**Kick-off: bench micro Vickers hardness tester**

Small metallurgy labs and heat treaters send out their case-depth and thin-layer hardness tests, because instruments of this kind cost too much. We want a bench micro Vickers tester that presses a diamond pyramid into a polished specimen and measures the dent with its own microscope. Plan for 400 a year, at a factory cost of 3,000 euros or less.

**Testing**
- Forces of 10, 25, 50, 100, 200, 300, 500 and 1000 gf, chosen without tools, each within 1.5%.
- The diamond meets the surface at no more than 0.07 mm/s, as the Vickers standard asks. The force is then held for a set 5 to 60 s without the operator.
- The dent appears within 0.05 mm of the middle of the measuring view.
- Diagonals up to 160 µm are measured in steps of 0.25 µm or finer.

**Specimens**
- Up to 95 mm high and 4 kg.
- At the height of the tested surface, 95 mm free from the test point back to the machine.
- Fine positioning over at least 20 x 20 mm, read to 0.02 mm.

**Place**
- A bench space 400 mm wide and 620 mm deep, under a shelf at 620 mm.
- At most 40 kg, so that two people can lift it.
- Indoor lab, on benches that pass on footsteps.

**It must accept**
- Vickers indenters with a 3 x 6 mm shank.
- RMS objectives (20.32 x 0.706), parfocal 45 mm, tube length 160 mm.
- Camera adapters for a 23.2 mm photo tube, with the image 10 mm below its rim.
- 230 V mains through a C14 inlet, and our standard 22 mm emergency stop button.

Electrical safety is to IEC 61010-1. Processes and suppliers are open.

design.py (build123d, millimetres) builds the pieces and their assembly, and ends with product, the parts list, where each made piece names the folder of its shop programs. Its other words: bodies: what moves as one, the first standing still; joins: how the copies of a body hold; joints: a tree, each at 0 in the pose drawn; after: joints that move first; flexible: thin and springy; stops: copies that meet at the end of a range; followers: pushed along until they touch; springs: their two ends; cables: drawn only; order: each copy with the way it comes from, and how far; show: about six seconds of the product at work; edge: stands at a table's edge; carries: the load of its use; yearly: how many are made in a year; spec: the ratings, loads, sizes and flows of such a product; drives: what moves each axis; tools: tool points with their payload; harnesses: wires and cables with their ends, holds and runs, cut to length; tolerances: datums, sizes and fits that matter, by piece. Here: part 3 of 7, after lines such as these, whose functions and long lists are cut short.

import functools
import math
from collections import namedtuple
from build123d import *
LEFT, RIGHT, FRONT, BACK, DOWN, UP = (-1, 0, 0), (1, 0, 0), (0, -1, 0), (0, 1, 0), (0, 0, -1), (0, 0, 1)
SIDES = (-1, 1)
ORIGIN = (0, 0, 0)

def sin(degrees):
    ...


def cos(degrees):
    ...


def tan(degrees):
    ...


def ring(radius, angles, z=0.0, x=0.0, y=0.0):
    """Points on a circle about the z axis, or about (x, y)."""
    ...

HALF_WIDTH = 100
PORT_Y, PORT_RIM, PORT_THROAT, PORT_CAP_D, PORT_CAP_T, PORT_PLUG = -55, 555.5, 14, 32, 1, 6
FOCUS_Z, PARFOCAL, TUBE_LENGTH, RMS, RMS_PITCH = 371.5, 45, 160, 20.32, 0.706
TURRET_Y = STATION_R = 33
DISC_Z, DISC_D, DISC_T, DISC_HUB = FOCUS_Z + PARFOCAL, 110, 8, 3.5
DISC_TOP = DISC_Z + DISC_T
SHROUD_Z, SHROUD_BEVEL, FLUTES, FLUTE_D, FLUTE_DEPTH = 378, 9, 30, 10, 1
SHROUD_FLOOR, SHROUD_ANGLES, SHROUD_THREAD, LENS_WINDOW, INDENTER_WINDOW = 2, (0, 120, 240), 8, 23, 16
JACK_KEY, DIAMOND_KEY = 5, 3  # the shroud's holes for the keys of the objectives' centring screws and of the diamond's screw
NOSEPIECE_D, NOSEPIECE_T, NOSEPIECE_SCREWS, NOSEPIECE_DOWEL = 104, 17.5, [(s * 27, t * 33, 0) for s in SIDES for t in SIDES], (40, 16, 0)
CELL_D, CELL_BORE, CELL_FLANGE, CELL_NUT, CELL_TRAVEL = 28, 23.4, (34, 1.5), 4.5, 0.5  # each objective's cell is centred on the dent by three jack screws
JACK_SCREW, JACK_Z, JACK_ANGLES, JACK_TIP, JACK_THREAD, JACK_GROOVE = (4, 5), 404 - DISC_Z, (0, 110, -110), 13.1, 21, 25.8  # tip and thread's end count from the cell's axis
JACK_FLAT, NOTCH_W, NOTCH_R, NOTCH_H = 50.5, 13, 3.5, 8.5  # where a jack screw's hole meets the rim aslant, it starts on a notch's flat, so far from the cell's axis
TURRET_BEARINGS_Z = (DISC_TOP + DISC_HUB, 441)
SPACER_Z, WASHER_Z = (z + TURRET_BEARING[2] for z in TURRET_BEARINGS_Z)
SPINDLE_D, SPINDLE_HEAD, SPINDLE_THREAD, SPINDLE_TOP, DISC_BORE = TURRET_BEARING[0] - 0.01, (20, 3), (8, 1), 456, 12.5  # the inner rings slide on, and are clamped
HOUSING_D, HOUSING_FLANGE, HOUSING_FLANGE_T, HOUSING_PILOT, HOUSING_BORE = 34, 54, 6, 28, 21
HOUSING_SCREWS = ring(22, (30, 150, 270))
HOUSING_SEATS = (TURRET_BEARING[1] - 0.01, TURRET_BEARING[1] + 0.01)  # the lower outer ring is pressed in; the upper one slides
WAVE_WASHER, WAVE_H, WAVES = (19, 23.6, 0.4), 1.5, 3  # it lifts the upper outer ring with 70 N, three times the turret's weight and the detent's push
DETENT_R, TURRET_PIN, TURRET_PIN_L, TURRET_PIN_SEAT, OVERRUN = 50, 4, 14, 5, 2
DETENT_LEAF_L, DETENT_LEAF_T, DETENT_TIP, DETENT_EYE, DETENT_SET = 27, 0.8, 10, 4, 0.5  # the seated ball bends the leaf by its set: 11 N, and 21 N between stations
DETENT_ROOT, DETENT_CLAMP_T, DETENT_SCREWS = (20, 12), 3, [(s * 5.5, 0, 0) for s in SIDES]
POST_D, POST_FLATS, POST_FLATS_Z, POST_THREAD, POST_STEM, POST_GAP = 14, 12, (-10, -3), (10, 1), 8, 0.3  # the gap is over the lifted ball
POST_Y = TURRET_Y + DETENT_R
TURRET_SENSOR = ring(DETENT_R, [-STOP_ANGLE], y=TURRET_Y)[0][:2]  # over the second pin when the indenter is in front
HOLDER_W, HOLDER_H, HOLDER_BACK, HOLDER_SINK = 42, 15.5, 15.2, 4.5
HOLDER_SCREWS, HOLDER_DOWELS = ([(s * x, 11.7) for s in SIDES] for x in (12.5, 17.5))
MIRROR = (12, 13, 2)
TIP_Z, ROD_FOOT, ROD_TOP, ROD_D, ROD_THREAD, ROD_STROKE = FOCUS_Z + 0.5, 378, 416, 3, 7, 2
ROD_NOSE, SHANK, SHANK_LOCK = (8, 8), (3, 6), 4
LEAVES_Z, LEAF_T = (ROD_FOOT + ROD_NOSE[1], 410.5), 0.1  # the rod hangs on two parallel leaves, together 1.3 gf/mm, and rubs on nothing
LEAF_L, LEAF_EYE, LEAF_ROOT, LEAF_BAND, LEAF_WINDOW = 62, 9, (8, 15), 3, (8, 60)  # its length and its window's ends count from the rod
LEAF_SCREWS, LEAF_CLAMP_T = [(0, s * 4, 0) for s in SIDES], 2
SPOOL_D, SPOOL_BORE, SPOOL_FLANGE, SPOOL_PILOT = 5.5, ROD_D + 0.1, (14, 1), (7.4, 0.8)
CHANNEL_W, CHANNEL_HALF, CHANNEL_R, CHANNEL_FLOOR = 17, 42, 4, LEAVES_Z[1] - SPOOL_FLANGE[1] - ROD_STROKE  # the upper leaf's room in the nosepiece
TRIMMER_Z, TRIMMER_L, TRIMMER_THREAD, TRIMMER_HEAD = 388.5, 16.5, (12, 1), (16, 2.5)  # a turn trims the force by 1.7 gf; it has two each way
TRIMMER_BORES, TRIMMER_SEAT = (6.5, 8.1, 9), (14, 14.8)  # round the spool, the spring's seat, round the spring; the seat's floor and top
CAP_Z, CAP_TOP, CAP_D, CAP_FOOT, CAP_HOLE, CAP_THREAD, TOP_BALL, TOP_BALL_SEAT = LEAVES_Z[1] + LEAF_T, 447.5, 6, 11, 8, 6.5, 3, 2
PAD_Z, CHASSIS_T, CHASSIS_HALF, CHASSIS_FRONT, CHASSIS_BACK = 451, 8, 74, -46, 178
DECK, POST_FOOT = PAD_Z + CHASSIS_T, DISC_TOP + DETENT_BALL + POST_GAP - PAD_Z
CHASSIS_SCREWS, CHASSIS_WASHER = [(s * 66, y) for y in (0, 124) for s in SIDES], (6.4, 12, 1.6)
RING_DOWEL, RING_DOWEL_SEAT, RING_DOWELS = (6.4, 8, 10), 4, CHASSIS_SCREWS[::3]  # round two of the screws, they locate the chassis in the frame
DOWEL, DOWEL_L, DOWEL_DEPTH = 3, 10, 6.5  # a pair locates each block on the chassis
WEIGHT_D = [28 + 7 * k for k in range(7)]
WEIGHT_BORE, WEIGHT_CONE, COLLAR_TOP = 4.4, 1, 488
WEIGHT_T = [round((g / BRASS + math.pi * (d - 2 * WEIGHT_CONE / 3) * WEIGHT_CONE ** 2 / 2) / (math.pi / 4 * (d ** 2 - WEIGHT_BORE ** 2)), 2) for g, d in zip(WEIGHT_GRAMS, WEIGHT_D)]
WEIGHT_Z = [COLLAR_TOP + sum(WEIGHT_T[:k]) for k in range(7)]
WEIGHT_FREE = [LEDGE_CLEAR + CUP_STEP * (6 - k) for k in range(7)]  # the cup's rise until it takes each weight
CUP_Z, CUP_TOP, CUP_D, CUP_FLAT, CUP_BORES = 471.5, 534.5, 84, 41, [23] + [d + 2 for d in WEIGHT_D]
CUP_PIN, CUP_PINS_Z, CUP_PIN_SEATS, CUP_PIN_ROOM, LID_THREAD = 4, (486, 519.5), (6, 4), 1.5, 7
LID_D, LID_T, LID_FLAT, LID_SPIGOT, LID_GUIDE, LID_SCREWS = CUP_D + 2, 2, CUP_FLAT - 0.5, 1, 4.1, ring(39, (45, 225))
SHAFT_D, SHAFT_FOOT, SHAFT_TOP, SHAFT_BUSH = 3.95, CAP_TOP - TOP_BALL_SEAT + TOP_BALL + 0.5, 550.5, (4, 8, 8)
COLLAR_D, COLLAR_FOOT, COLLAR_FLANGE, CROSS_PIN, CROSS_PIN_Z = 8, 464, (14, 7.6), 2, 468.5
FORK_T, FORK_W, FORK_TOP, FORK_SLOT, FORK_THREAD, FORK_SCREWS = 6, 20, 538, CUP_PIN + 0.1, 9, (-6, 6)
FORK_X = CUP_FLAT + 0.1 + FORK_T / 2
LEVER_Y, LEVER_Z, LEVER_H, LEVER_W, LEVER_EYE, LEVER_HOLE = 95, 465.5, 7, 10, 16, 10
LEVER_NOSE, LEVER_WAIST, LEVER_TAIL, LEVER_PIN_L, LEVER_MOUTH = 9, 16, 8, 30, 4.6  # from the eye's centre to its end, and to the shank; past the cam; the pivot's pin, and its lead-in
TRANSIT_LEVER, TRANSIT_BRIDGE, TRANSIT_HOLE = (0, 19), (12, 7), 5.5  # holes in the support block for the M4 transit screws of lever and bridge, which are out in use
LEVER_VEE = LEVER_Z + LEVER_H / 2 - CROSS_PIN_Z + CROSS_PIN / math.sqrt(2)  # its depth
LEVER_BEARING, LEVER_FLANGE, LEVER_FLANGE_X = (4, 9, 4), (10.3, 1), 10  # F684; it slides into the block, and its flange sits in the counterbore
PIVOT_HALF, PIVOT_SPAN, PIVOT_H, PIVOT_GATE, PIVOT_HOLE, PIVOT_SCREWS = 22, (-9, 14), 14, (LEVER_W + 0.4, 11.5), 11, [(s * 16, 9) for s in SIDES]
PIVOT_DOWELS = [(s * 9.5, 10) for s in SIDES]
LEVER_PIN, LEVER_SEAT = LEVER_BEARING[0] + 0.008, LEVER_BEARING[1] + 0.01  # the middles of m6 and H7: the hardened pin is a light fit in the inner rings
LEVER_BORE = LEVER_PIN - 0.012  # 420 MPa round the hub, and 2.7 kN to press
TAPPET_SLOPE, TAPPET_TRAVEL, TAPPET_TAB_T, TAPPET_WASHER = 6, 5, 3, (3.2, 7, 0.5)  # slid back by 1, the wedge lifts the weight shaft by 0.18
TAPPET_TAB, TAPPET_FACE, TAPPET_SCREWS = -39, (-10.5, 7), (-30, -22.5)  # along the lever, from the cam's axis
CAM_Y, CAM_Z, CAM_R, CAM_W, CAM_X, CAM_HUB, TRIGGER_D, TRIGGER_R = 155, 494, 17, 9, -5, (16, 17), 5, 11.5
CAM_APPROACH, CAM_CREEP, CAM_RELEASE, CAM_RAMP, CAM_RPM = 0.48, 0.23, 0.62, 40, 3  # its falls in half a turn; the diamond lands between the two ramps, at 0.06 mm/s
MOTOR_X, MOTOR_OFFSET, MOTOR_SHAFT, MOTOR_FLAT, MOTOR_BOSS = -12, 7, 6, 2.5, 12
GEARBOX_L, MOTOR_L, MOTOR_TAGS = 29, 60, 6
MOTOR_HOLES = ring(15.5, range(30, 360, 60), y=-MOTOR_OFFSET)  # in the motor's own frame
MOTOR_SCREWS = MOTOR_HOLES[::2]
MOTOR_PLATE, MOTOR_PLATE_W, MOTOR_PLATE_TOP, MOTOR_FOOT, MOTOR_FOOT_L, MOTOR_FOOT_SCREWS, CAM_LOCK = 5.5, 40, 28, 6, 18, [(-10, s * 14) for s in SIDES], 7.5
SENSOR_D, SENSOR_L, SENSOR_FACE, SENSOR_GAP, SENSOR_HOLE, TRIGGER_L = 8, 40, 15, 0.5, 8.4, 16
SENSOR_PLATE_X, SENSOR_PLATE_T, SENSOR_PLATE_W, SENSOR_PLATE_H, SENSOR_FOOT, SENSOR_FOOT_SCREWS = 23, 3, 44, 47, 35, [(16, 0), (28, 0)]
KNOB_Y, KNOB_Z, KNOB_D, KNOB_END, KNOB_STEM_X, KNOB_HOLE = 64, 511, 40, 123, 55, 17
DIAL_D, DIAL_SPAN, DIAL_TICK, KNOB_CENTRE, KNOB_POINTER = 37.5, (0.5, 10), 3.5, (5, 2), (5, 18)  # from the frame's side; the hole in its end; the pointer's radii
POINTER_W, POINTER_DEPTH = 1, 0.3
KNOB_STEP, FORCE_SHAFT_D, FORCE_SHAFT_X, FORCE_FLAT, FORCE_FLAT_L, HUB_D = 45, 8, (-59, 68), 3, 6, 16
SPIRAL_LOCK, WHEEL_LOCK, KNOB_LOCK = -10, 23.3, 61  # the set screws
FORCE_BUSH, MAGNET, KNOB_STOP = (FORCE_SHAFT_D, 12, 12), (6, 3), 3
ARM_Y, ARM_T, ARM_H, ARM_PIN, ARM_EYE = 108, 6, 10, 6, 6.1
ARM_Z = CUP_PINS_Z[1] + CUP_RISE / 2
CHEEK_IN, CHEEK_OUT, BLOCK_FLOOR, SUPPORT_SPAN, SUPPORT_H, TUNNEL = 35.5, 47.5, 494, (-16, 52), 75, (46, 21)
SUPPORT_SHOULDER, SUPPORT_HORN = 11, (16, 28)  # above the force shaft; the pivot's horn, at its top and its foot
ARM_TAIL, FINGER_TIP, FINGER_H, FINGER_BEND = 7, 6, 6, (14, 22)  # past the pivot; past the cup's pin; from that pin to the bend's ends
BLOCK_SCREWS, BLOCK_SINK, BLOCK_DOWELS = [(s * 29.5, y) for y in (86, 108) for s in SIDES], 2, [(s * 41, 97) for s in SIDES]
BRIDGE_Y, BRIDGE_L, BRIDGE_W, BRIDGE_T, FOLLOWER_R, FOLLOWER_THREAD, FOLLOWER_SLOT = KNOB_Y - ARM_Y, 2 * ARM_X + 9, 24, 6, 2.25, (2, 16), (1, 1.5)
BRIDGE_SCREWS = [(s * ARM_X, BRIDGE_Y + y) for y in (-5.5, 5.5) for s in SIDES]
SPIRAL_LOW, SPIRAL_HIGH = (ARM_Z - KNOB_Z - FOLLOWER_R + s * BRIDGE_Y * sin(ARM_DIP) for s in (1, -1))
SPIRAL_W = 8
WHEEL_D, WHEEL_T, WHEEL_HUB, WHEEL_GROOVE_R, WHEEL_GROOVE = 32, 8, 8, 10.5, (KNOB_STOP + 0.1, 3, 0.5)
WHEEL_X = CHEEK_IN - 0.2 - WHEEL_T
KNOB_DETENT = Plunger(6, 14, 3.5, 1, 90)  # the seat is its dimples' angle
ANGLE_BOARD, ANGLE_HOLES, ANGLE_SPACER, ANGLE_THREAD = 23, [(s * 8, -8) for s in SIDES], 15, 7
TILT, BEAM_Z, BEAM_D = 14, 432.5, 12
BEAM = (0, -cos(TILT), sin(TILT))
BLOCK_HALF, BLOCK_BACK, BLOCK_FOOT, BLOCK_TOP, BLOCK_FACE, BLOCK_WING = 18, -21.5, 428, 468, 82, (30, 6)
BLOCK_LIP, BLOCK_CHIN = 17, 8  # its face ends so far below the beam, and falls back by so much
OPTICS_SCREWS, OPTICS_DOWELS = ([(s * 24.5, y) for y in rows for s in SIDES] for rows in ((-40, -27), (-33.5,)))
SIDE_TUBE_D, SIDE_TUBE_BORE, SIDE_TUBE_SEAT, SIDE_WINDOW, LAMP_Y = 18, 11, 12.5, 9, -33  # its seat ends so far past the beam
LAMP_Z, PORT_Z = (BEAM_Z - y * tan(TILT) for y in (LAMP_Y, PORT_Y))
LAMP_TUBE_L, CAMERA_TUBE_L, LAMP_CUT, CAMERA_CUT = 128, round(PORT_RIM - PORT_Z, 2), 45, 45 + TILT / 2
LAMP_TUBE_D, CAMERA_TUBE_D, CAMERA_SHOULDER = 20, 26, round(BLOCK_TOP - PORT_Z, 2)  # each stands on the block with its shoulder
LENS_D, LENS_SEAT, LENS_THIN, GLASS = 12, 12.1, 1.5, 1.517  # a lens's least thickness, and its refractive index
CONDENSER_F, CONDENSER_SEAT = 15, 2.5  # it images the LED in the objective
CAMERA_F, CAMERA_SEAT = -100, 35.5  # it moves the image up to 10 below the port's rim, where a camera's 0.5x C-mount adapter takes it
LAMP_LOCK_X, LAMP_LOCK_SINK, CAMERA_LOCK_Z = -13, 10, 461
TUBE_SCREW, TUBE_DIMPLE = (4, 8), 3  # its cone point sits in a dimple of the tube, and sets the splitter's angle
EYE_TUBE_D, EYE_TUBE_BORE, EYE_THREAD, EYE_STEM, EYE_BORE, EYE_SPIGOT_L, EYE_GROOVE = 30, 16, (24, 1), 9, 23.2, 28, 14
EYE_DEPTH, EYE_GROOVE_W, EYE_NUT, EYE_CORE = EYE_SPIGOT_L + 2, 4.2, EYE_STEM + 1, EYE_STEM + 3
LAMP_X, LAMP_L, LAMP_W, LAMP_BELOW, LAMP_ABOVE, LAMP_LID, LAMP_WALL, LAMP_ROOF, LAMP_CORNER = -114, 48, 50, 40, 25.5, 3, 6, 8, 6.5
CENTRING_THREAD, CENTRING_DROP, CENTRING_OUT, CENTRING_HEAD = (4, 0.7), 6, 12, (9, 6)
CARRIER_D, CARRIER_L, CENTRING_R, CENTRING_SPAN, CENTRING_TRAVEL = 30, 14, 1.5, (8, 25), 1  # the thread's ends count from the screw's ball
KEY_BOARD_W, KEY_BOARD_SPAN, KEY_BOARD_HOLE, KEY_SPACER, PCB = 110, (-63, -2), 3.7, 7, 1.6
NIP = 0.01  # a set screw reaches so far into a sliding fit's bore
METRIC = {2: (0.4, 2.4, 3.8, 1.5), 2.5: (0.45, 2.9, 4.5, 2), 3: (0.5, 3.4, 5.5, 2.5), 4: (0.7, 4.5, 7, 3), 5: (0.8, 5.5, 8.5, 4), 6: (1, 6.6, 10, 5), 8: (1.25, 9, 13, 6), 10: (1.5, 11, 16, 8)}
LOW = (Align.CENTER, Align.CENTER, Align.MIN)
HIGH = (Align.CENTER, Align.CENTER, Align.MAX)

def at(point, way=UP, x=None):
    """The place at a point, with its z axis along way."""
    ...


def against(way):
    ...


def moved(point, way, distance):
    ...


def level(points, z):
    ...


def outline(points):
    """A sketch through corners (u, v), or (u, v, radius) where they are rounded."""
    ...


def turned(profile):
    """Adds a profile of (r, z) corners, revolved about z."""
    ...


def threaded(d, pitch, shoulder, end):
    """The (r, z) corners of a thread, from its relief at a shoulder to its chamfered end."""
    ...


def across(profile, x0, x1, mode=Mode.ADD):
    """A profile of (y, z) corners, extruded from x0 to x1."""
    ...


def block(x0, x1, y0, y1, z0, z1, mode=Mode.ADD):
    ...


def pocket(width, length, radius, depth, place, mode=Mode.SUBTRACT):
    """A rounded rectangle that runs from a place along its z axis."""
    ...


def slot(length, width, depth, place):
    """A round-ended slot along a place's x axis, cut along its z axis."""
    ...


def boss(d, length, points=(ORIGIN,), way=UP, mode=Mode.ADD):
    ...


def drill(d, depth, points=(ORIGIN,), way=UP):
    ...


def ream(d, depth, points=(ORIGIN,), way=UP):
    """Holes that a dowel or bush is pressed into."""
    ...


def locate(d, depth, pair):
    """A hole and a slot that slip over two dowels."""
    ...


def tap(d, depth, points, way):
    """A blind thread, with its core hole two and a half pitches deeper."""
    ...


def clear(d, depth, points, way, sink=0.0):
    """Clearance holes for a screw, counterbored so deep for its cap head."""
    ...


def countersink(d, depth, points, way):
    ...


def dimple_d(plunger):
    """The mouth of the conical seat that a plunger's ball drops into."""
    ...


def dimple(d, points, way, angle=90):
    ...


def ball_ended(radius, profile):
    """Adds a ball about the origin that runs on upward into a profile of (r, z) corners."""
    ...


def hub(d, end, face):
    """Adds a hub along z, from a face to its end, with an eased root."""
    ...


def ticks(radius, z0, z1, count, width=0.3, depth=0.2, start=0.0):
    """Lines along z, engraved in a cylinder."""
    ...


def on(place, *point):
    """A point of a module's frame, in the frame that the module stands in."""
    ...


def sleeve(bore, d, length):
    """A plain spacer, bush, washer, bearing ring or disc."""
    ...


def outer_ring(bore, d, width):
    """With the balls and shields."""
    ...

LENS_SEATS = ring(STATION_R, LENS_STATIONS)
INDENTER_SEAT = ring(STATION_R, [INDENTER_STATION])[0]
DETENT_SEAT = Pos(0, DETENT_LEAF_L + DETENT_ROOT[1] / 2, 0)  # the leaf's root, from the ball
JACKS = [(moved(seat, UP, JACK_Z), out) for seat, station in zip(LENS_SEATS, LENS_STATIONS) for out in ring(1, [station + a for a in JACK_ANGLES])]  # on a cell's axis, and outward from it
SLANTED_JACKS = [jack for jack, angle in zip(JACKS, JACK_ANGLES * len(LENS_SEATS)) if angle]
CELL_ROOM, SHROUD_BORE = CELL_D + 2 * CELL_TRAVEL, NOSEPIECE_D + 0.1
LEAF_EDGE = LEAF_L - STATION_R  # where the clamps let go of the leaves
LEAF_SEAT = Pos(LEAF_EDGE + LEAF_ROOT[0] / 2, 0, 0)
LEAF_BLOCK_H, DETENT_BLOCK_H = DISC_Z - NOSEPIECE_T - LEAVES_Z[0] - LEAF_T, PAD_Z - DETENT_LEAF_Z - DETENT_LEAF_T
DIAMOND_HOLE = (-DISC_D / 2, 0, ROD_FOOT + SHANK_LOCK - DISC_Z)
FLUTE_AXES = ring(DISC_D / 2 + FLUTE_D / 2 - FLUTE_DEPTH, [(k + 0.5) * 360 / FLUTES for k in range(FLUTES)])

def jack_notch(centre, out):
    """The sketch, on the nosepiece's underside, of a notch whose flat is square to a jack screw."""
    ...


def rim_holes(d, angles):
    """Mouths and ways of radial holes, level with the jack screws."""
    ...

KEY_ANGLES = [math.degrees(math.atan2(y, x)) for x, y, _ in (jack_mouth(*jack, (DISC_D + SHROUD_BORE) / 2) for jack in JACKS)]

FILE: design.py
def make_turret_housing():
    """Its land bears the lower outer ring and, above, the wave washer; z = 0 under the chassis"""
    low, floor, high, top = (z - PAD_Z for z in (TURRET_BEARINGS_Z[0], SPACER_Z, TURRET_BEARINGS_Z[1] - WAVE_H, WASHER_Z))
    r, flange, pilot, bore, (tight, seat) = HOUSING_D / 2, HOUSING_FLANGE / 2, HOUSING_PILOT / 2 - 0.015, HOUSING_BORE / 2, (d / 2 for d in HOUSING_SEATS)
    with BuildPart() as part:
        turned([(tight, low), (r - 0.5, low), (r, low + 0.5), (r, -HOUSING_FLANGE_T), (flange, -HOUSING_FLANGE_T), (flange, 0), (pilot, 0), (pilot, 2.5), (pilot - 0.5, 3),
                (seat + 0.2, 3), (seat + 0.2, top + 0.7), (seat, top), (seat, high), (bore, high), (bore, floor), (tight, floor)])
        clear(3, HOUSING_FLANGE_T, HOUSING_SCREWS, DOWN)
    return part.part


def make_detent_post():
    """It stops the disc's pins, and its foot keeps the detent's ball from jumping out; z = 0 under the chassis"""
    foot, r = POST_FOOT, POST_D / 2
    with BuildPart() as part:
        turned([(0, foot), (r - 0.3, foot), (r, foot + 0.3), (r, 0), *threaded(*POST_THREAD, 0, POST_STEM), (0, POST_STEM)])
        for s in SIDES:
            block(s * POST_FLATS / 2, s * POST_D, -r, r, *POST_FLATS_Z, Mode.SUBTRACT)
    return part.part


def make_detent_leaf():
    """Drawn unbent. Its eye is smaller than the ball, and so holds it without play; its origin is over the ball"""
    tip, (width, length) = DETENT_TIP / 2, DETENT_ROOT
    with BuildPart() as part:
        extrude(symmetric([(tip, -tip, 2), (tip, tip), (width / 2, DETENT_LEAF_L), (width / 2, DETENT_LEAF_L + length)]), DETENT_LEAF_T, dir=UP)
        drill(DETENT_EYE, DETENT_LEAF_T)
        clear(4, DETENT_LEAF_T, [on(DETENT_SEAT, *p) for p in DETENT_SCREWS], UP)
    return part.part


def make_detent_clamp(height=DETENT_CLAMP_T):
    """A bar under the detent leaf's root"""
    with BuildPart() as part:
        Box(*DETENT_ROOT, height, align=LOW)
        clear(4, height, DETENT_SCREWS, UP)
    return part.part


def make_detent_block():
    """It hangs the leaf from the chassis, and its height gives the leaf its set"""
    return make_detent_clamp(DETENT_BLOCK_H)


def make_nosepiece():
    """It carries the indenter's leaves and the objectives' cells; the channel's floor stops the rod"""
    r, floor, pad = NOSEPIECE_D / 2, CHANNEL_FLOOR - DISC_Z, LEAVES_Z[1] - DISC_Z
    with BuildPart() as part:
        turned([(0, 0), (r, 0), (r, 0.5 - NOSEPIECE_T), (r - 0.5, -NOSEPIECE_T), (0, -NOSEPIECE_T)])
        drill(SPINDLE_HEAD[0], SPINDLE_HEAD[1] + 1, way=DOWN)
        pocket(2 * CHANNEL_HALF, CHANNEL_W, CHANNEL_R, pad, Pos())
        pocket(CHANNEL_HALF + LEAF_EDGE, CHANNEL_W, CHANNEL_R, floor, Pos((LEAF_EDGE - CHANNEL_HALF) / 2, 0, 0))
        slot(CHANNEL_W + 2 * CHANNEL_R, 2 * CHANNEL_R, -floor, at((LEAF_EDGE - CHANNEL_R, 0, 0), DOWN, BACK))  # it gives the leaf's pad a straight edge
        drill(TRIMMER_THREAD[0], NOSEPIECE_T, [INDENTER_SEAT], DOWN)
        drill(CELL_ROOM, NOSEPIECE_T, LENS_SEATS, DOWN)
        drill(2.5, NOSEPIECE_T, [on(LEAF_SEAT, *p) for p in LEAF_SCREWS], DOWN)
        clear(4, NOSEPIECE_T, NOSEPIECE_SCREWS, DOWN)
        drill(TURRET_PIN, DOWEL_DEPTH, [NOSEPIECE_DOWEL], DOWN)
        for centre, out in JACKS:
            drill(JACK_SCREW[0], JACK_THREAD, [centre], out)
            clear(JACK_SCREW[0], r, [moved(centre, out, JACK_THREAD)], out)
        for jack in SLANTED_JACKS:
            extrude(jack_notch(*jack), NOTCH_H, mode=Mode.SUBTRACT)
        for mouth, inward in rim_holes(NOSEPIECE_D, SHROUD_ANGLES):
            tap(3, SHROUD_THREAD, [mouth], inward)
    return part.part


def make_objective_cell():
    """RMS objective thread. The jack screws bear on its groove's flank, and draw its flange up against the nosepiece"""
    r, bore, root, (flange, thick), d = CELL_D / 2, CELL_BORE / 2, JACK_GROOVE / 2, CELL_FLANGE, JACK_SCREW[0]
    foot, low, flank = -NOSEPIECE_T - thick, JACK_Z - d / 2 - 0.5, JACK_Z + 0.38 * d - (JACK_TIP - root)
    with BuildPart() as part:
        turned([(RMS / 2, CELL_NUT), (RMS / 2, 0), (bore, 0), (bore, foot), (flange / 2, foot), (flange / 2, -NOSEPIECE_T), (r, -NOSEPIECE_T),
                (r, low), (root, low), (root, flank), (r, flank + r - root), (r, CELL_NUT - 0.5), (r - 0.5, CELL_NUT)])
    return part.part


def make_shroud():
    r, bore, foot = DISC_D / 2, SHROUD_BORE / 2, SHROUD_Z - DISC_Z
    floor, bevel = foot + SHROUD_FLOOR, SHROUD_BEVEL - SHROUD_FLOOR
    with BuildPart() as part:
        turned([(0, foot), (r - SHROUD_BEVEL, foot), (r, foot + SHROUD_BEVEL), (r, 0), (bore, 0), (bore, floor + bevel), (bore - bevel, floor), (0, floor)])
        drill(FLUTE_D, -foot, FLUTE_AXES, DOWN)
        drill(LENS_WINDOW, -foot, LENS_SEATS, DOWN)
        drill(INDENTER_WINDOW, -foot, [INDENTER_SEAT], DOWN)
        for mouth, inward in rim_holes(DISC_D, SHROUD_ANGLES):
            countersink(3, r - bore + 1, [mouth], inward)
        for mouth, inward in rim_holes(DISC_D, KEY_ANGLES):
            drill(JACK_KEY, r - bore + 1, [mouth], inward)
        drill(DIAMOND_KEY, SHROUD_BEVEL + 2, [DIAMOND_HOLE], RIGHT)
    return part.part


def make_mirror_holder():
    """It turns the objective's light into the inclined beam, and two dowels set its direction; z = 0 on the disc"""
    slope = tan(45 + TILT / 2)
    seat = BEAM_Z - DISC_TOP + MIRROR[2] / cos(45 + TILT / 2)  # where the mirror's back crosses the axis
    lip = (seat - HOLDER_H + 1) / slope
    with BuildPart() as part:
        across([(seat / slope, 0), (HOLDER_BACK, 0), (HOLDER_BACK, HOLDER_H), (lip, HOLDER_H), (lip, HOLDER_H - 1)], -HOLDER_W / 2, HOLDER_W / 2)
        clear(2.5, HOLDER_H, level(HOLDER_SCREWS, HOLDER_H), DOWN, HOLDER_SINK)
        locate(TURRET_PIN, DOWEL_DEPTH, HOLDER_DOWELS)
    return part.part


def make_mirror():
    """Its silvered face on z = 0."""
    with BuildPart() as part:
        Box(*MIRROR, align=HIGH)
    return part.part


def make_objective(length, nose):
    """RMS thread; z = 0 is its shoulder."""
    with BuildPart() as part:
        turned([(0, -length), (nose / 2, -length), (8, 3 - length, 6), (10.5, 7 - length), (10.5, -6), (11.5, -6), (11.5, 0), (RMS / 2, 0), (RMS / 2, 4.5), (4, 4.5), (4, -15), (0, -15)])
    return part.part


def make_leaf():
    """Its origin is on the rod; the window leaves two bands that bend easily and are stiff sideways"""
    eye, (length, width) = LEAF_EYE / 2, LEAF_ROOT
    edge = [(-eye, eye, 3), (LEAF_L, width / 2), (LEAF_L + length, width / 2)]
    window = [(x, eye + (width / 2 - eye) * (x + eye) / (LEAF_L + eye) - LEAF_BAND, 1.5) for x in LEAF_WINDOW]
    with BuildPart() as part:
        for half, mode in ((edge, Mode.ADD), (window, Mode.SUBTRACT)):
            extrude(outline([(x, -y, *rest) for x, y, *rest in half] + half[::-1]), LEAF_T, dir=UP, mode=mode)
        drill(SPOOL_BORE, LEAF_T)
        clear(2.5, LEAF_T, [moved(p, RIGHT, LEAF_L + length / 2) for p in LEAF_SCREWS], UP)
    return part.part


def make_leaf_clamp(height=LEAF_CLAMP_T):
    """A bar across a leaf's root"""
    with BuildPart() as part:
        Box(*LEAF_ROOT, height, align=LOW)
        clear(2.5, height, LEAF_SCREWS, UP)
    return part.part


def make_leaf_block():
    """It sets the leaves' roots as far apart as the spool sets their eyes"""
    return make_leaf_clamp(LEAF_BLOCK_H)


def make_indenter_spool():
    """Between the leaves; its flange and pilot seat the spring's top. z = 0 under the upper leaf"""
    r, bore, (flange, thick), (pilot, length), foot = SPOOL_D / 2, SPOOL_BORE / 2, SPOOL_FLANGE, SPOOL_PILOT, LEAVES_Z[0] + LEAF_T - LEAVES_Z[1]
    with BuildPart() as part:
        turned([(bore, 0), (bore, foot), (r, foot), (r, -thick - length), (pilot / 2 - 0.3, -thick - length), (pilot / 2, 0.3 - thick - length), (pilot / 2, -thick), (flange / 2, -thick), (flange / 2, 0)])
    return part.part


def make_force_trimmer():
    """A threaded cup that seats the spring's foot; it is set against a load cell and locked by its nut"""
    (hole, seat, bore), (head, height), (floor, top) = (d / 2 for d in TRIMMER_BORES), TRIMMER_HEAD, TRIMMER_SEAT
    with BuildPart() as part:
        turned([(hole, 0), (head / 2, 0), (head / 2, height), *threaded(*TRIMMER_THREAD, height, TRIMMER_L), (bore, TRIMMER_L), (bore, top), (seat, top), (seat, floor), (hole, floor)])
        ticks(head / 2, 0, height, 36, 0.6, 0.25)  # knurl
    return part.part


def make_indenter_rod():
    """Its stem draws leaves and spool together; z = 0 at its nose"""
    top, r, (nose, length) = ROD_TOP - ROD_FOOT, ROD_D / 2, ROD_NOSE
    with BuildPart() as part:
        turned([(0, 0), (nose / 2 - 0.5, 0), (nose / 2, 0.5), (nose / 2, length), (r, length), (r, top - 0.35), (r - 0.35, top), (0, top)])
        drill(SHANK[0], SHANK[1] + 0.5)
        drill(2, nose / 2, [(0, 0, SHANK_LOCK)], LEFT)
    return part.part


def make_indenter_cap():
    """The rod's nut, whose foot stops under the disc; the weight shaft lands on its ball, which passes on no side force"""
    r, foot, top, stop = CAP_D / 2, CAP_FOOT / 2, CAP_TOP - CAP_Z, DISC_Z - CAP_Z
    with BuildPart() as part:
        turned([(0, 0), (foot, 0), (foot, stop), (r, stop), (r, top - 0.5), (r - 0.5, top), (0, top)])
        tap(ROD_D, CAP_THREAD, [ORIGIN], UP)
        ream(TOP_BALL, TOP_BALL_SEAT, [(0, 0, top)], DOWN)
    return part.part


def make_diamond():
    """A 136 degree pyramid on a shank of 3 x 6; z = 0 is its shoulder."""
    length, half, shank, end = ROD_FOOT - TIP_Z, 0.5, SHANK[0] / 2 - NIP, SHANK[1] - 0.2
    with BuildPart() as part:
        turned([(0, 0.2 - length), (0.8, 0.2 - length), (2.5, -2.5), (2.5, 0), (shank, 0), (shank, end), (0, end)])
        with BuildSketch(Plane.XY.offset(0.2 - length)):
            Rectangle(2 * half, 2 * half)
        extrude(amount=-0.2, taper=68)
    return part.part


# ---- Chassis and loading unit

TURRET_AXIS = (0, TURRET_Y, 0)
CHASSIS_TAPS = {
    3: [moved(p, TURRET_AXIS, 1) for p in HOUSING_SCREWS],
    4: OPTICS_SCREWS + [on(DETENT_SEAT, x, POST_Y, 0) for x, _, _ in DETENT_SCREWS] + [(x, LEVER_Y + y) for x, y in PIVOT_SCREWS] + [(MOTOR_X + x, CAM_Y + y) for x, y in MOTOR_FOOT_SCREWS] + [(SENSOR_PLATE_X + x, CAM_Y + y) for x, y in SENSOR_FOOT_SCREWS],
    5: BLOCK_SCREWS,
    SENSOR_D: [TURRET_SENSOR],
    POST_THREAD[0]: [(0, POST_Y)]}
CHASSIS_DOWELS = OPTICS_DOWELS + [(x, LEVER_Y + y) for x, y in PIVOT_DOWELS] + BLOCK_DOWELS
FORK_HOLES = [(s * FORK_X, y) for s in SIDES for y in FORK_SCREWS]
LEVER_TOP, BRACKET_AXIS = LEVER_Z + LEVER_H / 2, CAM_Z - DECK
TAPPET_SLOT = (TAPPET_SCREWS[1] - TAPPET_SCREWS[0] + 2 * TAPPET_TRAVEL + METRIC[3][1], METRIC[3][1])
MOTOR_SEATS = [(MOTOR_PLATE, -x, BRACKET_AXIS - y) for x, y, _ in MOTOR_SCREWS]


def symmetric(right):
    """A sketch from the corners of its right half."""
    return outline(right + [(-x, *rest) for x, *rest in reversed(right)])

def make_chassis():
    half, notch = CHASSIS_HALF, BLOCK_HALF + 0.5
    with BuildPart() as part:
        extrude(symmetric([(notch, BLOCK_BACK + 3.5, 3), (notch, CHASSIS_FRONT), (half, CHASSIS_FRONT, 8), (half, CHASSIS_BACK, 8)]), CHASSIS_T, dir=UP)
        ream(SHAFT_BUSH[1], CHASSIS_T)
        drill(HOUSING_PILOT, CHASSIS_T, [TURRET_AXIS])
        clear(6, CHASSIS_T, level(CHASSIS_SCREWS, 0), UP)
        locate(RING_DOWEL[1], CHASSIS_T, RING_DOWELS)
        ream(DOWEL, CHASSIS_T, level(CHASSIS_DOWELS, 0))
        clear(3, CHASSIS_T, level(FORK_HOLES, 0), UP)
        for d, points in CHASSIS_TAPS.items():
            drill(d, CHASSIS_T, level(points, 0))
    return part.part


def make_weight(k):
    """Its cone centres it in the cup, clear of the shaft, while it is parked."""
    r, bore = WEIGHT_D[k] / 2, WEIGHT_BORE / 2
    with BuildPart() as part:
        turned([(bore, 0), (r - WEIGHT_CONE, 0), (r, WEIGHT_CONE), (r, WEIGHT_T[k]), (bore, WEIGHT_T[k])])
    return part.part


def make_weight_shaft():
    length, r = SHAFT_TOP - SHAFT_FOOT, SHAFT_D / 2
    with BuildPart() as part:
        turned([(0, 0), (r, 0, 1.2), (r, length - 0.4), (r - 0.4, length), (0, length)])
        drill(CROSS_PIN, SHAFT_D, [(-r, 0, CROSS_PIN_Z - SHAFT_FOOT)], RIGHT)
    return part.part


def make_weight_collar():
    """The weights stack on its flange, whose thickness brings the shaft to 14.3 g."""
    length = COLLAR_TOP - COLLAR_FOOT
    with BuildPart() as part:
        boss(COLLAR_D, length)
        boss(*COLLAR_FLANGE, [(0, 0, length)], DOWN)
        drill(SHAFT_BUSH[0], length)
        drill(CROSS_PIN, COLLAR_D, [(-COLLAR_D / 2, 0, CROSS_PIN_Z - COLLAR_FOOT)], RIGHT)
    return part.part


def make_cup():
    """As it rises, its conical ledges take the weights off the shaft, the heaviest first."""
    height, r = CUP_TOP - CUP_Z, CUP_D / 2
    apexes = [z - free - CUP_Z - d / 2 + WEIGHT_CONE for z, free, d in zip(WEIGHT_Z, WEIGHT_FREE, WEIGHT_D)]
    ledges = [(d / 2, round(apex + d / 2, 2)) for k, apex in enumerate(apexes) for d in CUP_BORES[k:k + 2]]
    with BuildPart() as part:
        turned([(r, height), (r, 0.5), (r - 0.5, 0), (CUP_BORES[0] / 2, 0), *ledges, (CUP_BORES[-1] / 2, height)])
        for s in SIDES:
            block(s * CUP_FLAT, s * CUP_D, -r, r, 0, height, Mode.SUBTRACT)
            for z, seat in zip(CUP_PINS_Z, CUP_PIN_SEATS):
                ream(CUP_PIN, seat + CUP_PIN_ROOM, [(s * CUP_FLAT, 0, z - CUP_Z)], (-s, 0, 0))
        block(-r, r, -CUP_D, -CUP_FLAT, 0, height, Mode.SUBTRACT)  # it clears the camera tube
        tap(2.5, LID_THREAD, level(LID_SCREWS, height), DOWN)
    return part.part


def make_cup_lid():
    """Centred in the cup by its spigot, it guides the weight shaft's top."""
    r, bore, spigot = LID_D / 2, LID_GUIDE / 2, CUP_BORES[-1] / 2 - 0.04
    with BuildPart() as part:
        turned([(bore, -LID_SPIGOT), (spigot - 0.3, -LID_SPIGOT), (spigot, 0.3 - LID_SPIGOT), (spigot, 0), (r, 0), (r, LID_T), (bore, LID_T)])
        for s in SIDES:
            block(s * LID_FLAT, s * LID_D, -r, r, 0, LID_T, Mode.SUBTRACT)
        block(-r, r, -LID_D, -LID_FLAT, 0, LID_T, Mode.SUBTRACT)
        countersink(2.5, LID_T, level(LID_SCREWS, LID_T), DOWN)
    return part.part


def make_cup_fork():
    height, low = FORK_TOP - DECK, CUP_PINS_Z[0] - DECK
    with BuildPart() as part:
        Box(FORK_T, FORK_W, height, align=LOW)
        slot(2 * (height - low) + FORK_SLOT, FORK_SLOT, FORK_T, at((-FORK_T / 2, 0, height), RIGHT, UP))
        tap(3, FORK_THREAD, [(0, y, 0) for y in FORK_SCREWS], UP)
    return part.part


def make_lever():
    """Its origin is the pivot; the vee in its eye carries the weight shaft's cross pin."""
    half, eye, top = LEVER_W / 2, LEVER_EYE / 2, LEVER_H / 2
    with BuildPart() as part:
        extrude(symmetric([(eye, -LEVER_Y - LEVER_NOSE, 4), (eye, LEVER_NOSE - LEVER_Y, 4), (half, LEVER_WAIST - LEVER_Y, 8), (half, CAM_Y + LEVER_TAIL - LEVER_Y, 2)]), top, both=True)
        drill(LEVER_HOLE, LEVER_H, [(0, -LEVER_Y, -top)])
        drill(3, LEVER_H, [(0, CAM_Y + y - LEVER_Y, -top) for y in TAPPET_SCREWS])
        across([(-LEVER_Y, top - LEVER_VEE), (LEVER_VEE - LEVER_Y, top), (-LEVER_VEE - LEVER_Y, top)], -eye, eye, Mode.SUBTRACT)
        drill(LEVER_BORE, LEVER_W, [(-half, 0, 0)], RIGHT)
        for s in SIDES:
            dimple(LEVER_MOUTH, [(s * half, 0, 0)], (-s, 0, 0))
    return part.part


def tappet_outline(stock=0):
    front, back = ((y, CAM_Z - LEVER_TOP - (CAM_R - stock + y * sin(TAPPET_SLOPE)) / cos(TAPPET_SLOPE)) for y in TAPPET_FACE)
    return [(TAPPET_TAB, 0), (back[0], 0), back, front, (front[0], TAPPET_TAB_T, 3), (TAPPET_TAB, TAPPET_TAB_T)]


def make_tappet():
    """A wedge on the lever's tail sets where on the cam the diamond lands. Its two screws lie ahead of the cam, where a key reaches them from above; the origin is under the cam's axis."""
    with BuildPart() as part:
        across(tappet_outline(), -LEVER_W / 2, LEVER_W / 2)
        slot(*TAPPET_SLOT, TAPPET_TAB_T, at((0, sum(TAPPET_SCREWS) / 2, 0), UP, BACK))
    return part.part


def make_pivot_block():
    (gate, height), axis = PIVOT_GATE, LEVER_Z - DECK
    with BuildPart() as part:
        block(-PIVOT_HALF, PIVOT_HALF, *PIVOT_SPAN, 0, PIVOT_H)
        block(-gate / 2, gate / 2, *PIVOT_SPAN, 0, height, Mode.SUBTRACT)
        drill(LEVER_SEAT, 2 * PIVOT_HALF, [(-PIVOT_HALF, 0, axis)], RIGHT)
        for s in SIDES:
            drill(PIVOT_HOLE, PIVOT_HALF, [(s * LEVER_FLANGE_X, 0, axis)], (s, 0, 0))
        clear(4, PIVOT_H, level(PIVOT_SCREWS, 0), UP)
        locate(DOWEL, DOWEL_DEPTH, PIVOT_DOWELS)
    return part.part


def make_flanged_ring():
    """The outer ring of the lever's bearing."""
    d, thick = LEVER_FLANGE
    with BuildPart() as part:
        add(outer_ring(*LEVER_BEARING))
        add(Pos(0, 0, LEVER_BEARING[2] - thick) * sleeve(LEVER_BEARING[1] - 1, d, thick))
    return part.part


def cam_reach(angle):
    """From the cam's axis to the tappet: a slight eccentric, with a cycloidal ramp at each end of the half turn."""
    turn = min(angle % 360, -angle % 360)
    first, last = (min(max((turn - start) / CAM_RAMP, 0), 1) for start in (0, 180 - CAM_RAMP))
    ramps = sum(fall * (share - sin(360 * share) / math.tau) for fall, share in ((CAM_APPROACH, first), (CAM_RELEASE, last)))
    return CAM_R - CAM_CREEP * (1 - cos(turn)) / 2 - ramps


def cam_touch(angle):
    """The point of the cam that the tappet's flat face touches."""
    return on(Rot(0, 0, 90 - TAPPET_SLOPE + angle), cam_reach(angle), math.degrees(cam_reach(angle + 0.5) - cam_reach(angle - 0.5)), 0)


def cam_outline():
    with BuildSketch() as sketch:
        with BuildLine():
            for end in (0, 180):
                Spline(*[cam_touch(end + a) for a in range(-CAM_RAMP, CAM_RAMP + 1, 5)], tangents=ring(-1, [end - TAPPET_SLOPE + s * CAM_RAMP for s in SIDES]))
                ThreePointArc(*[cam_touch(end + a) for a in (CAM_RAMP, 90, 180 - CAM_RAMP)])
        make_face()
    return sketch.sketch


def make_loading_cam():
    """It lowers the weights quickly, lands them slowly, and drops the lever clear; z = 0 on its face toward the motor, and +y toward the lever."""
    with BuildPart() as part:
        extrude(cam_outline(), CAM_W, dir=UP)
        hub(*CAM_HUB, CAM_W)
        drill(MOTOR_SHAFT, CAM_HUB[1])
        drill(4, CAM_HUB[0] / 2, [(0, 0, CAM_LOCK - CAM_X)], FRONT)
        ream(TRIGGER_D, CAM_W, [(TRIGGER_R, 0, 0)])
    return part.part


def make_motor_bracket():
    """x = 0 on the motor's face, z = 0 on the chassis."""
    half, top = MOTOR_PLATE_W / 2, BRACKET_AXIS + MOTOR_PLATE_TOP
    with BuildPart() as part:
        across([(-half, 0), (half, 0), (half, top, 8), (-half, top, 8)], 0, MOTOR_PLATE)
        block(-MOTOR_FOOT_L, 0, -half, half, 0, MOTOR_FOOT)
        drill(MOTOR_BOSS + 0.5, MOTOR_PLATE, [(0, 0, BRACKET_AXIS)], RIGHT)
        countersink(3, MOTOR_PLATE, MOTOR_SEATS, LEFT)
        clear(4, MOTOR_FOOT, level(MOTOR_FOOT_SCREWS, 0), UP)
    return part.part


def make_sensor_plate():
    t = SENSOR_PLATE_T
    with BuildPart() as part:
        extrude(Plane.XZ * outline([(0, 0, 2 * t), (SENSOR_FOOT, 0), (SENSOR_FOOT, t), (t, t, t), (t, SENSOR_PLATE_H), (0, SENSOR_PLATE_H)]), SENSOR_PLATE_W / 2, both=True)
        drill(SENSOR_HOLE, t, [(0, s * TRIGGER_R, BRACKET_AXIS) for s in SIDES], RIGHT)
        clear(4, t, level(SENSOR_FOOT_SCREWS, 0), UP)
    return part.part


def make_gear_motor():
    """37 mm spur gear motor; z = 0 on its face."""
    with BuildPart() as part:
        with Locations((0, -MOTOR_OFFSET, 0)):
            Cylinder(18.5, GEARBOX_L, align=HIGH)
            Cylinder(17.25, MOTOR_L, align=HIGH)
            fillet(part.edges().sort_by(Axis.Z)[0], 2)
            Cylinder(5, MOTOR_L + 2.5, align=HIGH)
        for s in SIDES:
            block(s * 10.75, s * 11.25, -MOTOR_OFFSET - 1.5, 1.5 - MOTOR_OFFSET, -MOTOR_L - MOTOR_TAGS, -MOTOR_L)  # terminals
        boss(MOTOR_BOSS, 6)
        drill(MOTOR_SHAFT + 0.06, 12, [(0, 0, -6)])
        drill(3, 3, MOTOR_HOLES, DOWN)
    return part.part


def make_gear_motor_shaft():
    r = MOTOR_SHAFT / 2 - 0.01
    with BuildPart() as part:
        turned([(0, -5.9), (r, -5.9), (r, 20.5), (r - 0.5, 21), (0, 21)])
        block(-r, r, MOTOR_FLAT, r, 9, 21, Mode.SUBTRACT)
    return part.part


# ---- Force selector but for its knob. The shaft's pieces have z along it and +y up.

SUPPORT_SHAFT, SUPPORT_FLOOR, SUPPORT_PIVOT = KNOB_Z - DECK, BLOCK_FLOOR - DECK, (ARM_Y - KNOB_Y, ARM_Z - DECK)
SUPPORT_SCREWS, SUPPORT_DOWELS = ([(x, y - KNOB_Y) for x, y in points] for points in (BLOCK_SCREWS, BLOCK_DOWELS))
DETENT_X = WHEEL_X + WHEEL_T / 2
DETENT_ANGLES = range(0, 360, KNOB_STEP)


def support_outline():
    (front, back), (top, foot), shoulder = SUPPORT_SPAN, SUPPORT_HORN, SUPPORT_SHAFT + SUPPORT_SHOULDER
    return [(front, 0), (back, 0), (back, SUPPORT_H, 4), (back - top, SUPPORT_H, 4), (back - foot, shoulder, 12), (front, shoulder, 4)]


def make_support_block():
    """x = y = 0 under the force shaft, z = 0 on the chassis; the lever passes through its tunnel."""
    width, height = TUNNEL
    with BuildPart() as part:
        across(support_outline(), -CHEEK_OUT, CHEEK_OUT)
        block(-CHEEK_IN, CHEEK_IN, *SUPPORT_SPAN, SUPPORT_FLOOR, SUPPORT_H, Mode.SUBTRACT)
        block(-width / 2, width / 2, *SUPPORT_SPAN, 0, height, Mode.SUBTRACT)
        ream(FORCE_BUSH[1], 2 * CHEEK_OUT, [(-CHEEK_OUT, 0, SUPPORT_SHAFT)], RIGHT)
        ream(ARM_PIN, 2 * CHEEK_OUT, [(-CHEEK_OUT, *SUPPORT_PIVOT)], RIGHT)
        ream(KNOB_STOP, CHEEK_OUT - CHEEK_IN, [(CHEEK_IN, 0, SUPPORT_SHAFT - WHEEL_GROOVE_R)], RIGHT)
        tap(3, ANGLE_THREAD, [(-CHEEK_OUT, y, SUPPORT_SHAFT + z) for y, z in ANGLE_HOLES], RIGHT)
        drill(KNOB_DETENT.d, KNOB_DETENT.length + 2, [(DETENT_X, 0, SUPPORT_FLOOR)], DOWN)
        drill(KNOB_DETENT.d - METRIC[KNOB_DETENT.d][0], SUPPORT_FLOOR, [(DETENT_X, 0, 0)])
        clear(5, SUPPORT_FLOOR, level(SUPPORT_SCREWS, SUPPORT_FLOOR), DOWN, BLOCK_SINK)
        locate(DOWEL, DOWEL_DEPTH, SUPPORT_DOWELS)
        drill(4, SUPPORT_FLOOR, level([TRANSIT_LEVER, TRANSIT_BRIDGE], 0))
    return part.part


def make_force_shaft():
    """Not magnetic, as the angle sensor's magnet, poled across its diameter, sits in its left end; z = 0 on the machine's middle plane."""
    (left, right), r = FORCE_SHAFT_X, FORCE_SHAFT_D / 2 - 0.015
    with BuildPart() as part:
        turned([(0, left), (r - 0.3, left), (r, left + 0.3), (r, right - 0.5), (r - 0.5, right), (0, right)])
        drill(MAGNET[0] + 0.1, MAGNET[1], [(0, 0, left)])
        for z in (SPIRAL_LOCK, WHEEL_LOCK, KNOB_LOCK):
            block(-r, r, FORCE_FLAT, r, z - FORCE_FLAT_L / 2, z + FORCE_FLAT_L / 2, Mode.SUBTRACT)
    return part.part


def spiral_outline(corner=3.5):
    rate = (SPIRAL_HIGH - SPIRAL_LOW) / (7 * KNOB_STEP)
    points = [ring(SPIRAL_LOW + rate * a, [90 - a])[0][:2] for a in (*range(-20, 320, 20), 325)]
    with BuildSketch() as sketch:
        with BuildLine():
            Spline(*points)
            Line(points[-1], points[0])
        make_face()
        for point, radius in ((points[0], corner), (points[-1], 0.5)):
            fillet(sketch.vertices().sort_by_distance((*point, 0))[0], radius)
    return sketch.sketch


def make_spiral_cam():
    """Each step of the knob lifts the cup by one step; its hub ends at the left cheek."""
    with BuildPart() as part:
        extrude(spiral_outline(), SPIRAL_W / 2, both=True)
        hub(HUB_D, 0.2 - CHEEK_IN, -SPIRAL_W / 2)
        drill(FORCE_SHAFT_D, 2 * CHEEK_IN, [(0, 0, -CHEEK_IN)])
        drill(4, HUB_D / 2, [(0, 0, SPIRAL_LOCK)], BACK)
    return part.part


def stop_groove():
    with BuildSketch() as sketch:
        SlotArc(CenterArc((0, 0), WHEEL_GROOVE_R, 270, -7 * KNOB_STEP), WHEEL_GROOVE[0])
    return sketch.sketch


def make_detent_wheel():
    """Eight dimples for the plunger; the groove's ends stop the knob."""
    _, depth, corner = WHEEL_GROOVE
    with BuildPart() as part:
        boss(WHEEL_D, WHEEL_T)
        hub(HUB_D, -WHEEL_HUB, 0)
        drill(FORCE_SHAFT_D, WHEEL_T + WHEEL_HUB, [(0, 0, -WHEEL_HUB)])
        for angle in DETENT_ANGLES:
            dimple(dimple_d(KNOB_DETENT), ring(WHEEL_D / 2, [angle], WHEEL_T / 2), ring(-1, [angle])[0])
        drill(4, HUB_D / 2, [(0, 0, WHEEL_LOCK - WHEEL_X)], BACK)
        extrude(Pos(0, 0, WHEEL_T) * stop_groove(), depth, dir=DOWN, mode=Mode.SUBTRACT)
        fillet(part.edges(Select.LAST).group_by(Axis.Z)[0], corner)
    return part.part


def make_force_knob():
    """A dial with a tick for each force, a knurled grip, and a pointer on its end; z = 0 on the frame's side."""
    stem, end, r, dial, (start, grip), (inner, outer) = KNOB_STEM_X - HALF_WIDTH, KNOB_END - HALF_WIDTH, KNOB_D / 2, DIAL_D / 2, DIAL_SPAN, KNOB_POINTER
    with BuildPart() as part:
        turned([(0, stem), (HUB_D / 2 - 0.5, stem), (HUB_D / 2, stem + 0.5), (HUB_D / 2, start), (dial, start), (dial, grip), (r, grip + 1), (r, end - 1), (r - 1, end), (0, end)])
        ticks(dial, start, start + DIAL_TICK, len(DETENT_ANGLES))
        ticks(r, grip + 1.5, end, 60, 0.9, 0.3, 3)  # knurl
        drill(*KNOB_CENTRE, [(0, 0, end)], DOWN)
        slot(outer - inner, POINTER_W, POINTER_DEPTH, at((0, (inner + outer) / 2, end), DOWN, BACK))
        drill(FORCE_SHAFT_D, FORCE_SHAFT_X[1] + 1 - KNOB_STEM_X, [(0, 0, stem)])
        drill(4, HUB_D / 2, [(0, 0, KNOB_LOCK - HALF_WIDTH)], BACK)
    return part.part


def make_lift_arm():
    """Its origin is the pivot; its finger lies under the cup's upper pin."""
    half, top, tip, (start, end) = ARM_H / 2, -CUP_PIN / 2, -FINGER_TIP - ARM_Y, (y - ARM_Y for y in FINGER_BEND)
    under, lag = top - FINGER_H, (end - start) / 2
    with BuildPart() as part:
        across([(ARM_TAIL, -half, 3), (ARM_TAIL, half, 3), (end, half, 3), (start, top, 3), (tip, top, 1), (tip, under, 1), (start + lag, under, 3), (end + lag, -half, 3)], -ARM_T / 2, ARM_T / 2)
        drill(ARM_EYE, ARM_T, [(-ARM_T / 2, 0, 0)], RIGHT)
        drill(3, ARM_H, [(0, y, half) for _, y in BRIDGE_SCREWS[::2]], DOWN)
    return part.part


def make_bridge():
    with BuildPart() as part:
        pocket(BRIDGE_L, BRIDGE_W, 2, BRIDGE_T, Pos(), Mode.ADD)
        clear(3, BRIDGE_T, [(x, y - BRIDGE_Y, 0) for x, y in BRIDGE_SCREWS], UP)
        drill(6, BRIDGE_T)
        drill(TRANSIT_HOLE, BRIDGE_T, level([TRANSIT_BRIDGE], 0))
    return part.part


def make_follower():
    """An M6 screw with a ball end, whose centre is the origin; it sets the cup's height."""
    (start, top), (width, depth) = FOLLOWER_THREAD, FOLLOWER_SLOT
    with BuildPart() as part:
        ball_ended(FOLLOWER_R, [(FOLLOWER_R, start), (3, start + 3 - FOLLOWER_R), (3, top - 0.7), (2.3, top), (0, top)])
        block(-3, 3, -width / 2, width / 2, top - depth, top, Mode.SUBTRACT)
    return part.part


def make_angle_sensor():
    """A magnetic angle sensor on its board; the chip faces +z."""
    with BuildPart() as part:
        Box(ANGLE_BOARD, ANGLE_BOARD, PCB, align=HIGH)
        Box(5, 4, 1.75, align=LOW)
        clear(3, PCB, [(s * 8, t * 8, 0) for s in SIDES for t in SIDES], DOWN)
    return part.part


# ---- Microscope and lamp

BEAM_UP = (0, sin(TILT), cos(TILT))
BLOCK_MOUTH = moved((0, 0, BEAM_Z), BEAM, BLOCK_FACE)
LAMP_TUBE = at((0, LAMP_Y, LAMP_Z), LEFT, against(BEAM))
CAMERA_TUBE = at((0, PORT_Y, PORT_Z), UP, BACK)
CENTRING_Y = CENTRING_DROP  # a centring screw's ball end; the two bear on the carrier square to each other
CARRIER_X = LAMP_LID - LAMP_L
CENTRING_X, CENTRING_L = CARRIER_X + CARRIER_L / 2, LAMP_W / 2 + CENTRING_OUT - CENTRING_Y
LAMP_ROOM = LAMP_TUBE_L + LAMP_X  # its floor, from the face toward the frame
CAMERA_WINDOW = (cos(TILT), 0, -sin(TILT))
LAMP_DIMPLE, CAMERA_DIMPLE = (270 - TILT, -LAMP_LOCK_X), (270, CAMERA_LOCK_Z - PORT_Z)  # round each tube, and along it


def optical_outline():
    mouth = moved(BLOCK_MOUTH, DOWN, DECK)
    top, low = (moved(mouth, BEAM_UP, s)[1:] for s in ((BLOCK_TOP - BLOCK_MOUTH[2]) / cos(TILT), -BLOCK_LIP))
    return [(BLOCK_BACK, BLOCK_FOOT - DECK), (BLOCK_BACK, top[1]), top, low, (low[0] + BLOCK_CHIN, BLOCK_FOOT - DECK)]


def make_optical_block():
    """Its origin is on the test axis, level with the chassis' top"""
    mouth, lamp, top, (wing, thick), (thread, pitch) = moved(BLOCK_MOUTH, DOWN, DECK), LAMP_Z - DECK, BLOCK_TOP - DECK, BLOCK_WING, EYE_THREAD
    with BuildPart() as part:
        across(optical_outline(), -BLOCK_HALF, BLOCK_HALF)
        block(-wing, wing, CHASSIS_FRONT, BLOCK_BACK, 0, thick)
        clear(4, thick, level(OPTICS_SCREWS, 0), UP)
        locate(DOWEL, thick, OPTICS_DOWELS)
        for d, depth in ((BEAM_D, BLOCK_FACE), (thread, EYE_NUT), (thread - pitch, EYE_CORE)):
            drill(d, depth, [mouth], against(BEAM))
        drill(SIDE_TUBE_D, BLOCK_HALF + SIDE_TUBE_SEAT, [(-BLOCK_HALF, LAMP_Y, lamp)], RIGHT)
        drill(SIDE_TUBE_D, BLOCK_TOP - PORT_Z + SIDE_TUBE_SEAT, [(0, PORT_Y, top)], DOWN)
        drill(TUBE_SCREW[0], top - lamp, [(LAMP_LOCK_X, LAMP_Y, lamp)])
        clear(TUBE_SCREW[0], LAMP_LOCK_SINK, [(LAMP_LOCK_X, LAMP_Y, top)], DOWN)
        drill(TUBE_SCREW[0], BLOCK_HALF, [(0, PORT_Y, CAMERA_LOCK_Z - DECK)], RIGHT)
    return part.part


def tube_profile(d, shoulder, length, cut):
    r, bore = SIDE_TUBE_D / 2 - 0.015, SIDE_TUBE_BORE / 2
    tip = round((0.7 - r) * tan(cut), 1)
    return [(bore, tip), (r, tip), (r, shoulder), (d / 2, shoulder), (d / 2, length - 0.3), (d / 2 - 0.3, length), (bore, length)]


def side_tube(d, shoulder, length, cut, window, lock):
    """A shouldered tube with a slanted end for a splitter; the origin is on the beam, which passes its window."""
    angle, z = lock
    turned(tube_profile(d, shoulder, length, cut))
    split(bisect_by=Plane(ORIGIN, z_dir=(sin(cut), 0, cos(cut))))
    drill(SIDE_WINDOW, SIDE_TUBE_D, way=window)
    dimple(TUBE_DIMPLE, ring(SIDE_TUBE_D / 2, [angle], z), ring(-1, [angle])[0])


def splitter_seat(cut):
    return at(ORIGIN, (-sin(cut), 0, -cos(cut)), (cos(cut), 0, -sin(cut)))


def make_lamp_tube():
    with BuildPart() as part:
        side_tube(LAMP_TUBE_D, BLOCK_HALF, LAMP_TUBE_L, LAMP_CUT, RIGHT, LAMP_DIMPLE)
        drill(LENS_SEAT, CONDENSER_SEAT, [(0, 0, LAMP_TUBE_L)], DOWN)
    return part.part


def make_camera_tube():
    with BuildPart() as part:
        side_tube(CAMERA_TUBE_D, CAMERA_SHOULDER, CAMERA_TUBE_L, CAMERA_CUT, CAMERA_WINDOW, CAMERA_DIMPLE)
        for d, depth in ((EYE_BORE, EYE_DEPTH), (LENS_SEAT, CAMERA_SEAT)):
            drill(d, depth, [(0, 0, CAMERA_TUBE_L)], DOWN)
    return part.part


def make_splitter():
    with BuildPart() as part:
        with BuildSketch():
            Ellipse(11, 8)
        extrude(amount=1)
    return part.part


def sag(focal, d):
    """How far a lens's curved face falls from its middle to a diameter."""
    radius = focal * (GLASS - 1)
    return radius - math.copysign(math.sqrt(radius ** 2 - d ** 2 / 4), radius)


def lens_rise(focal, d):
    """The thickness of a lens at a diameter."""
    return LENS_THIN + max(sag(focal, LENS_D), 0) - sag(focal, d)
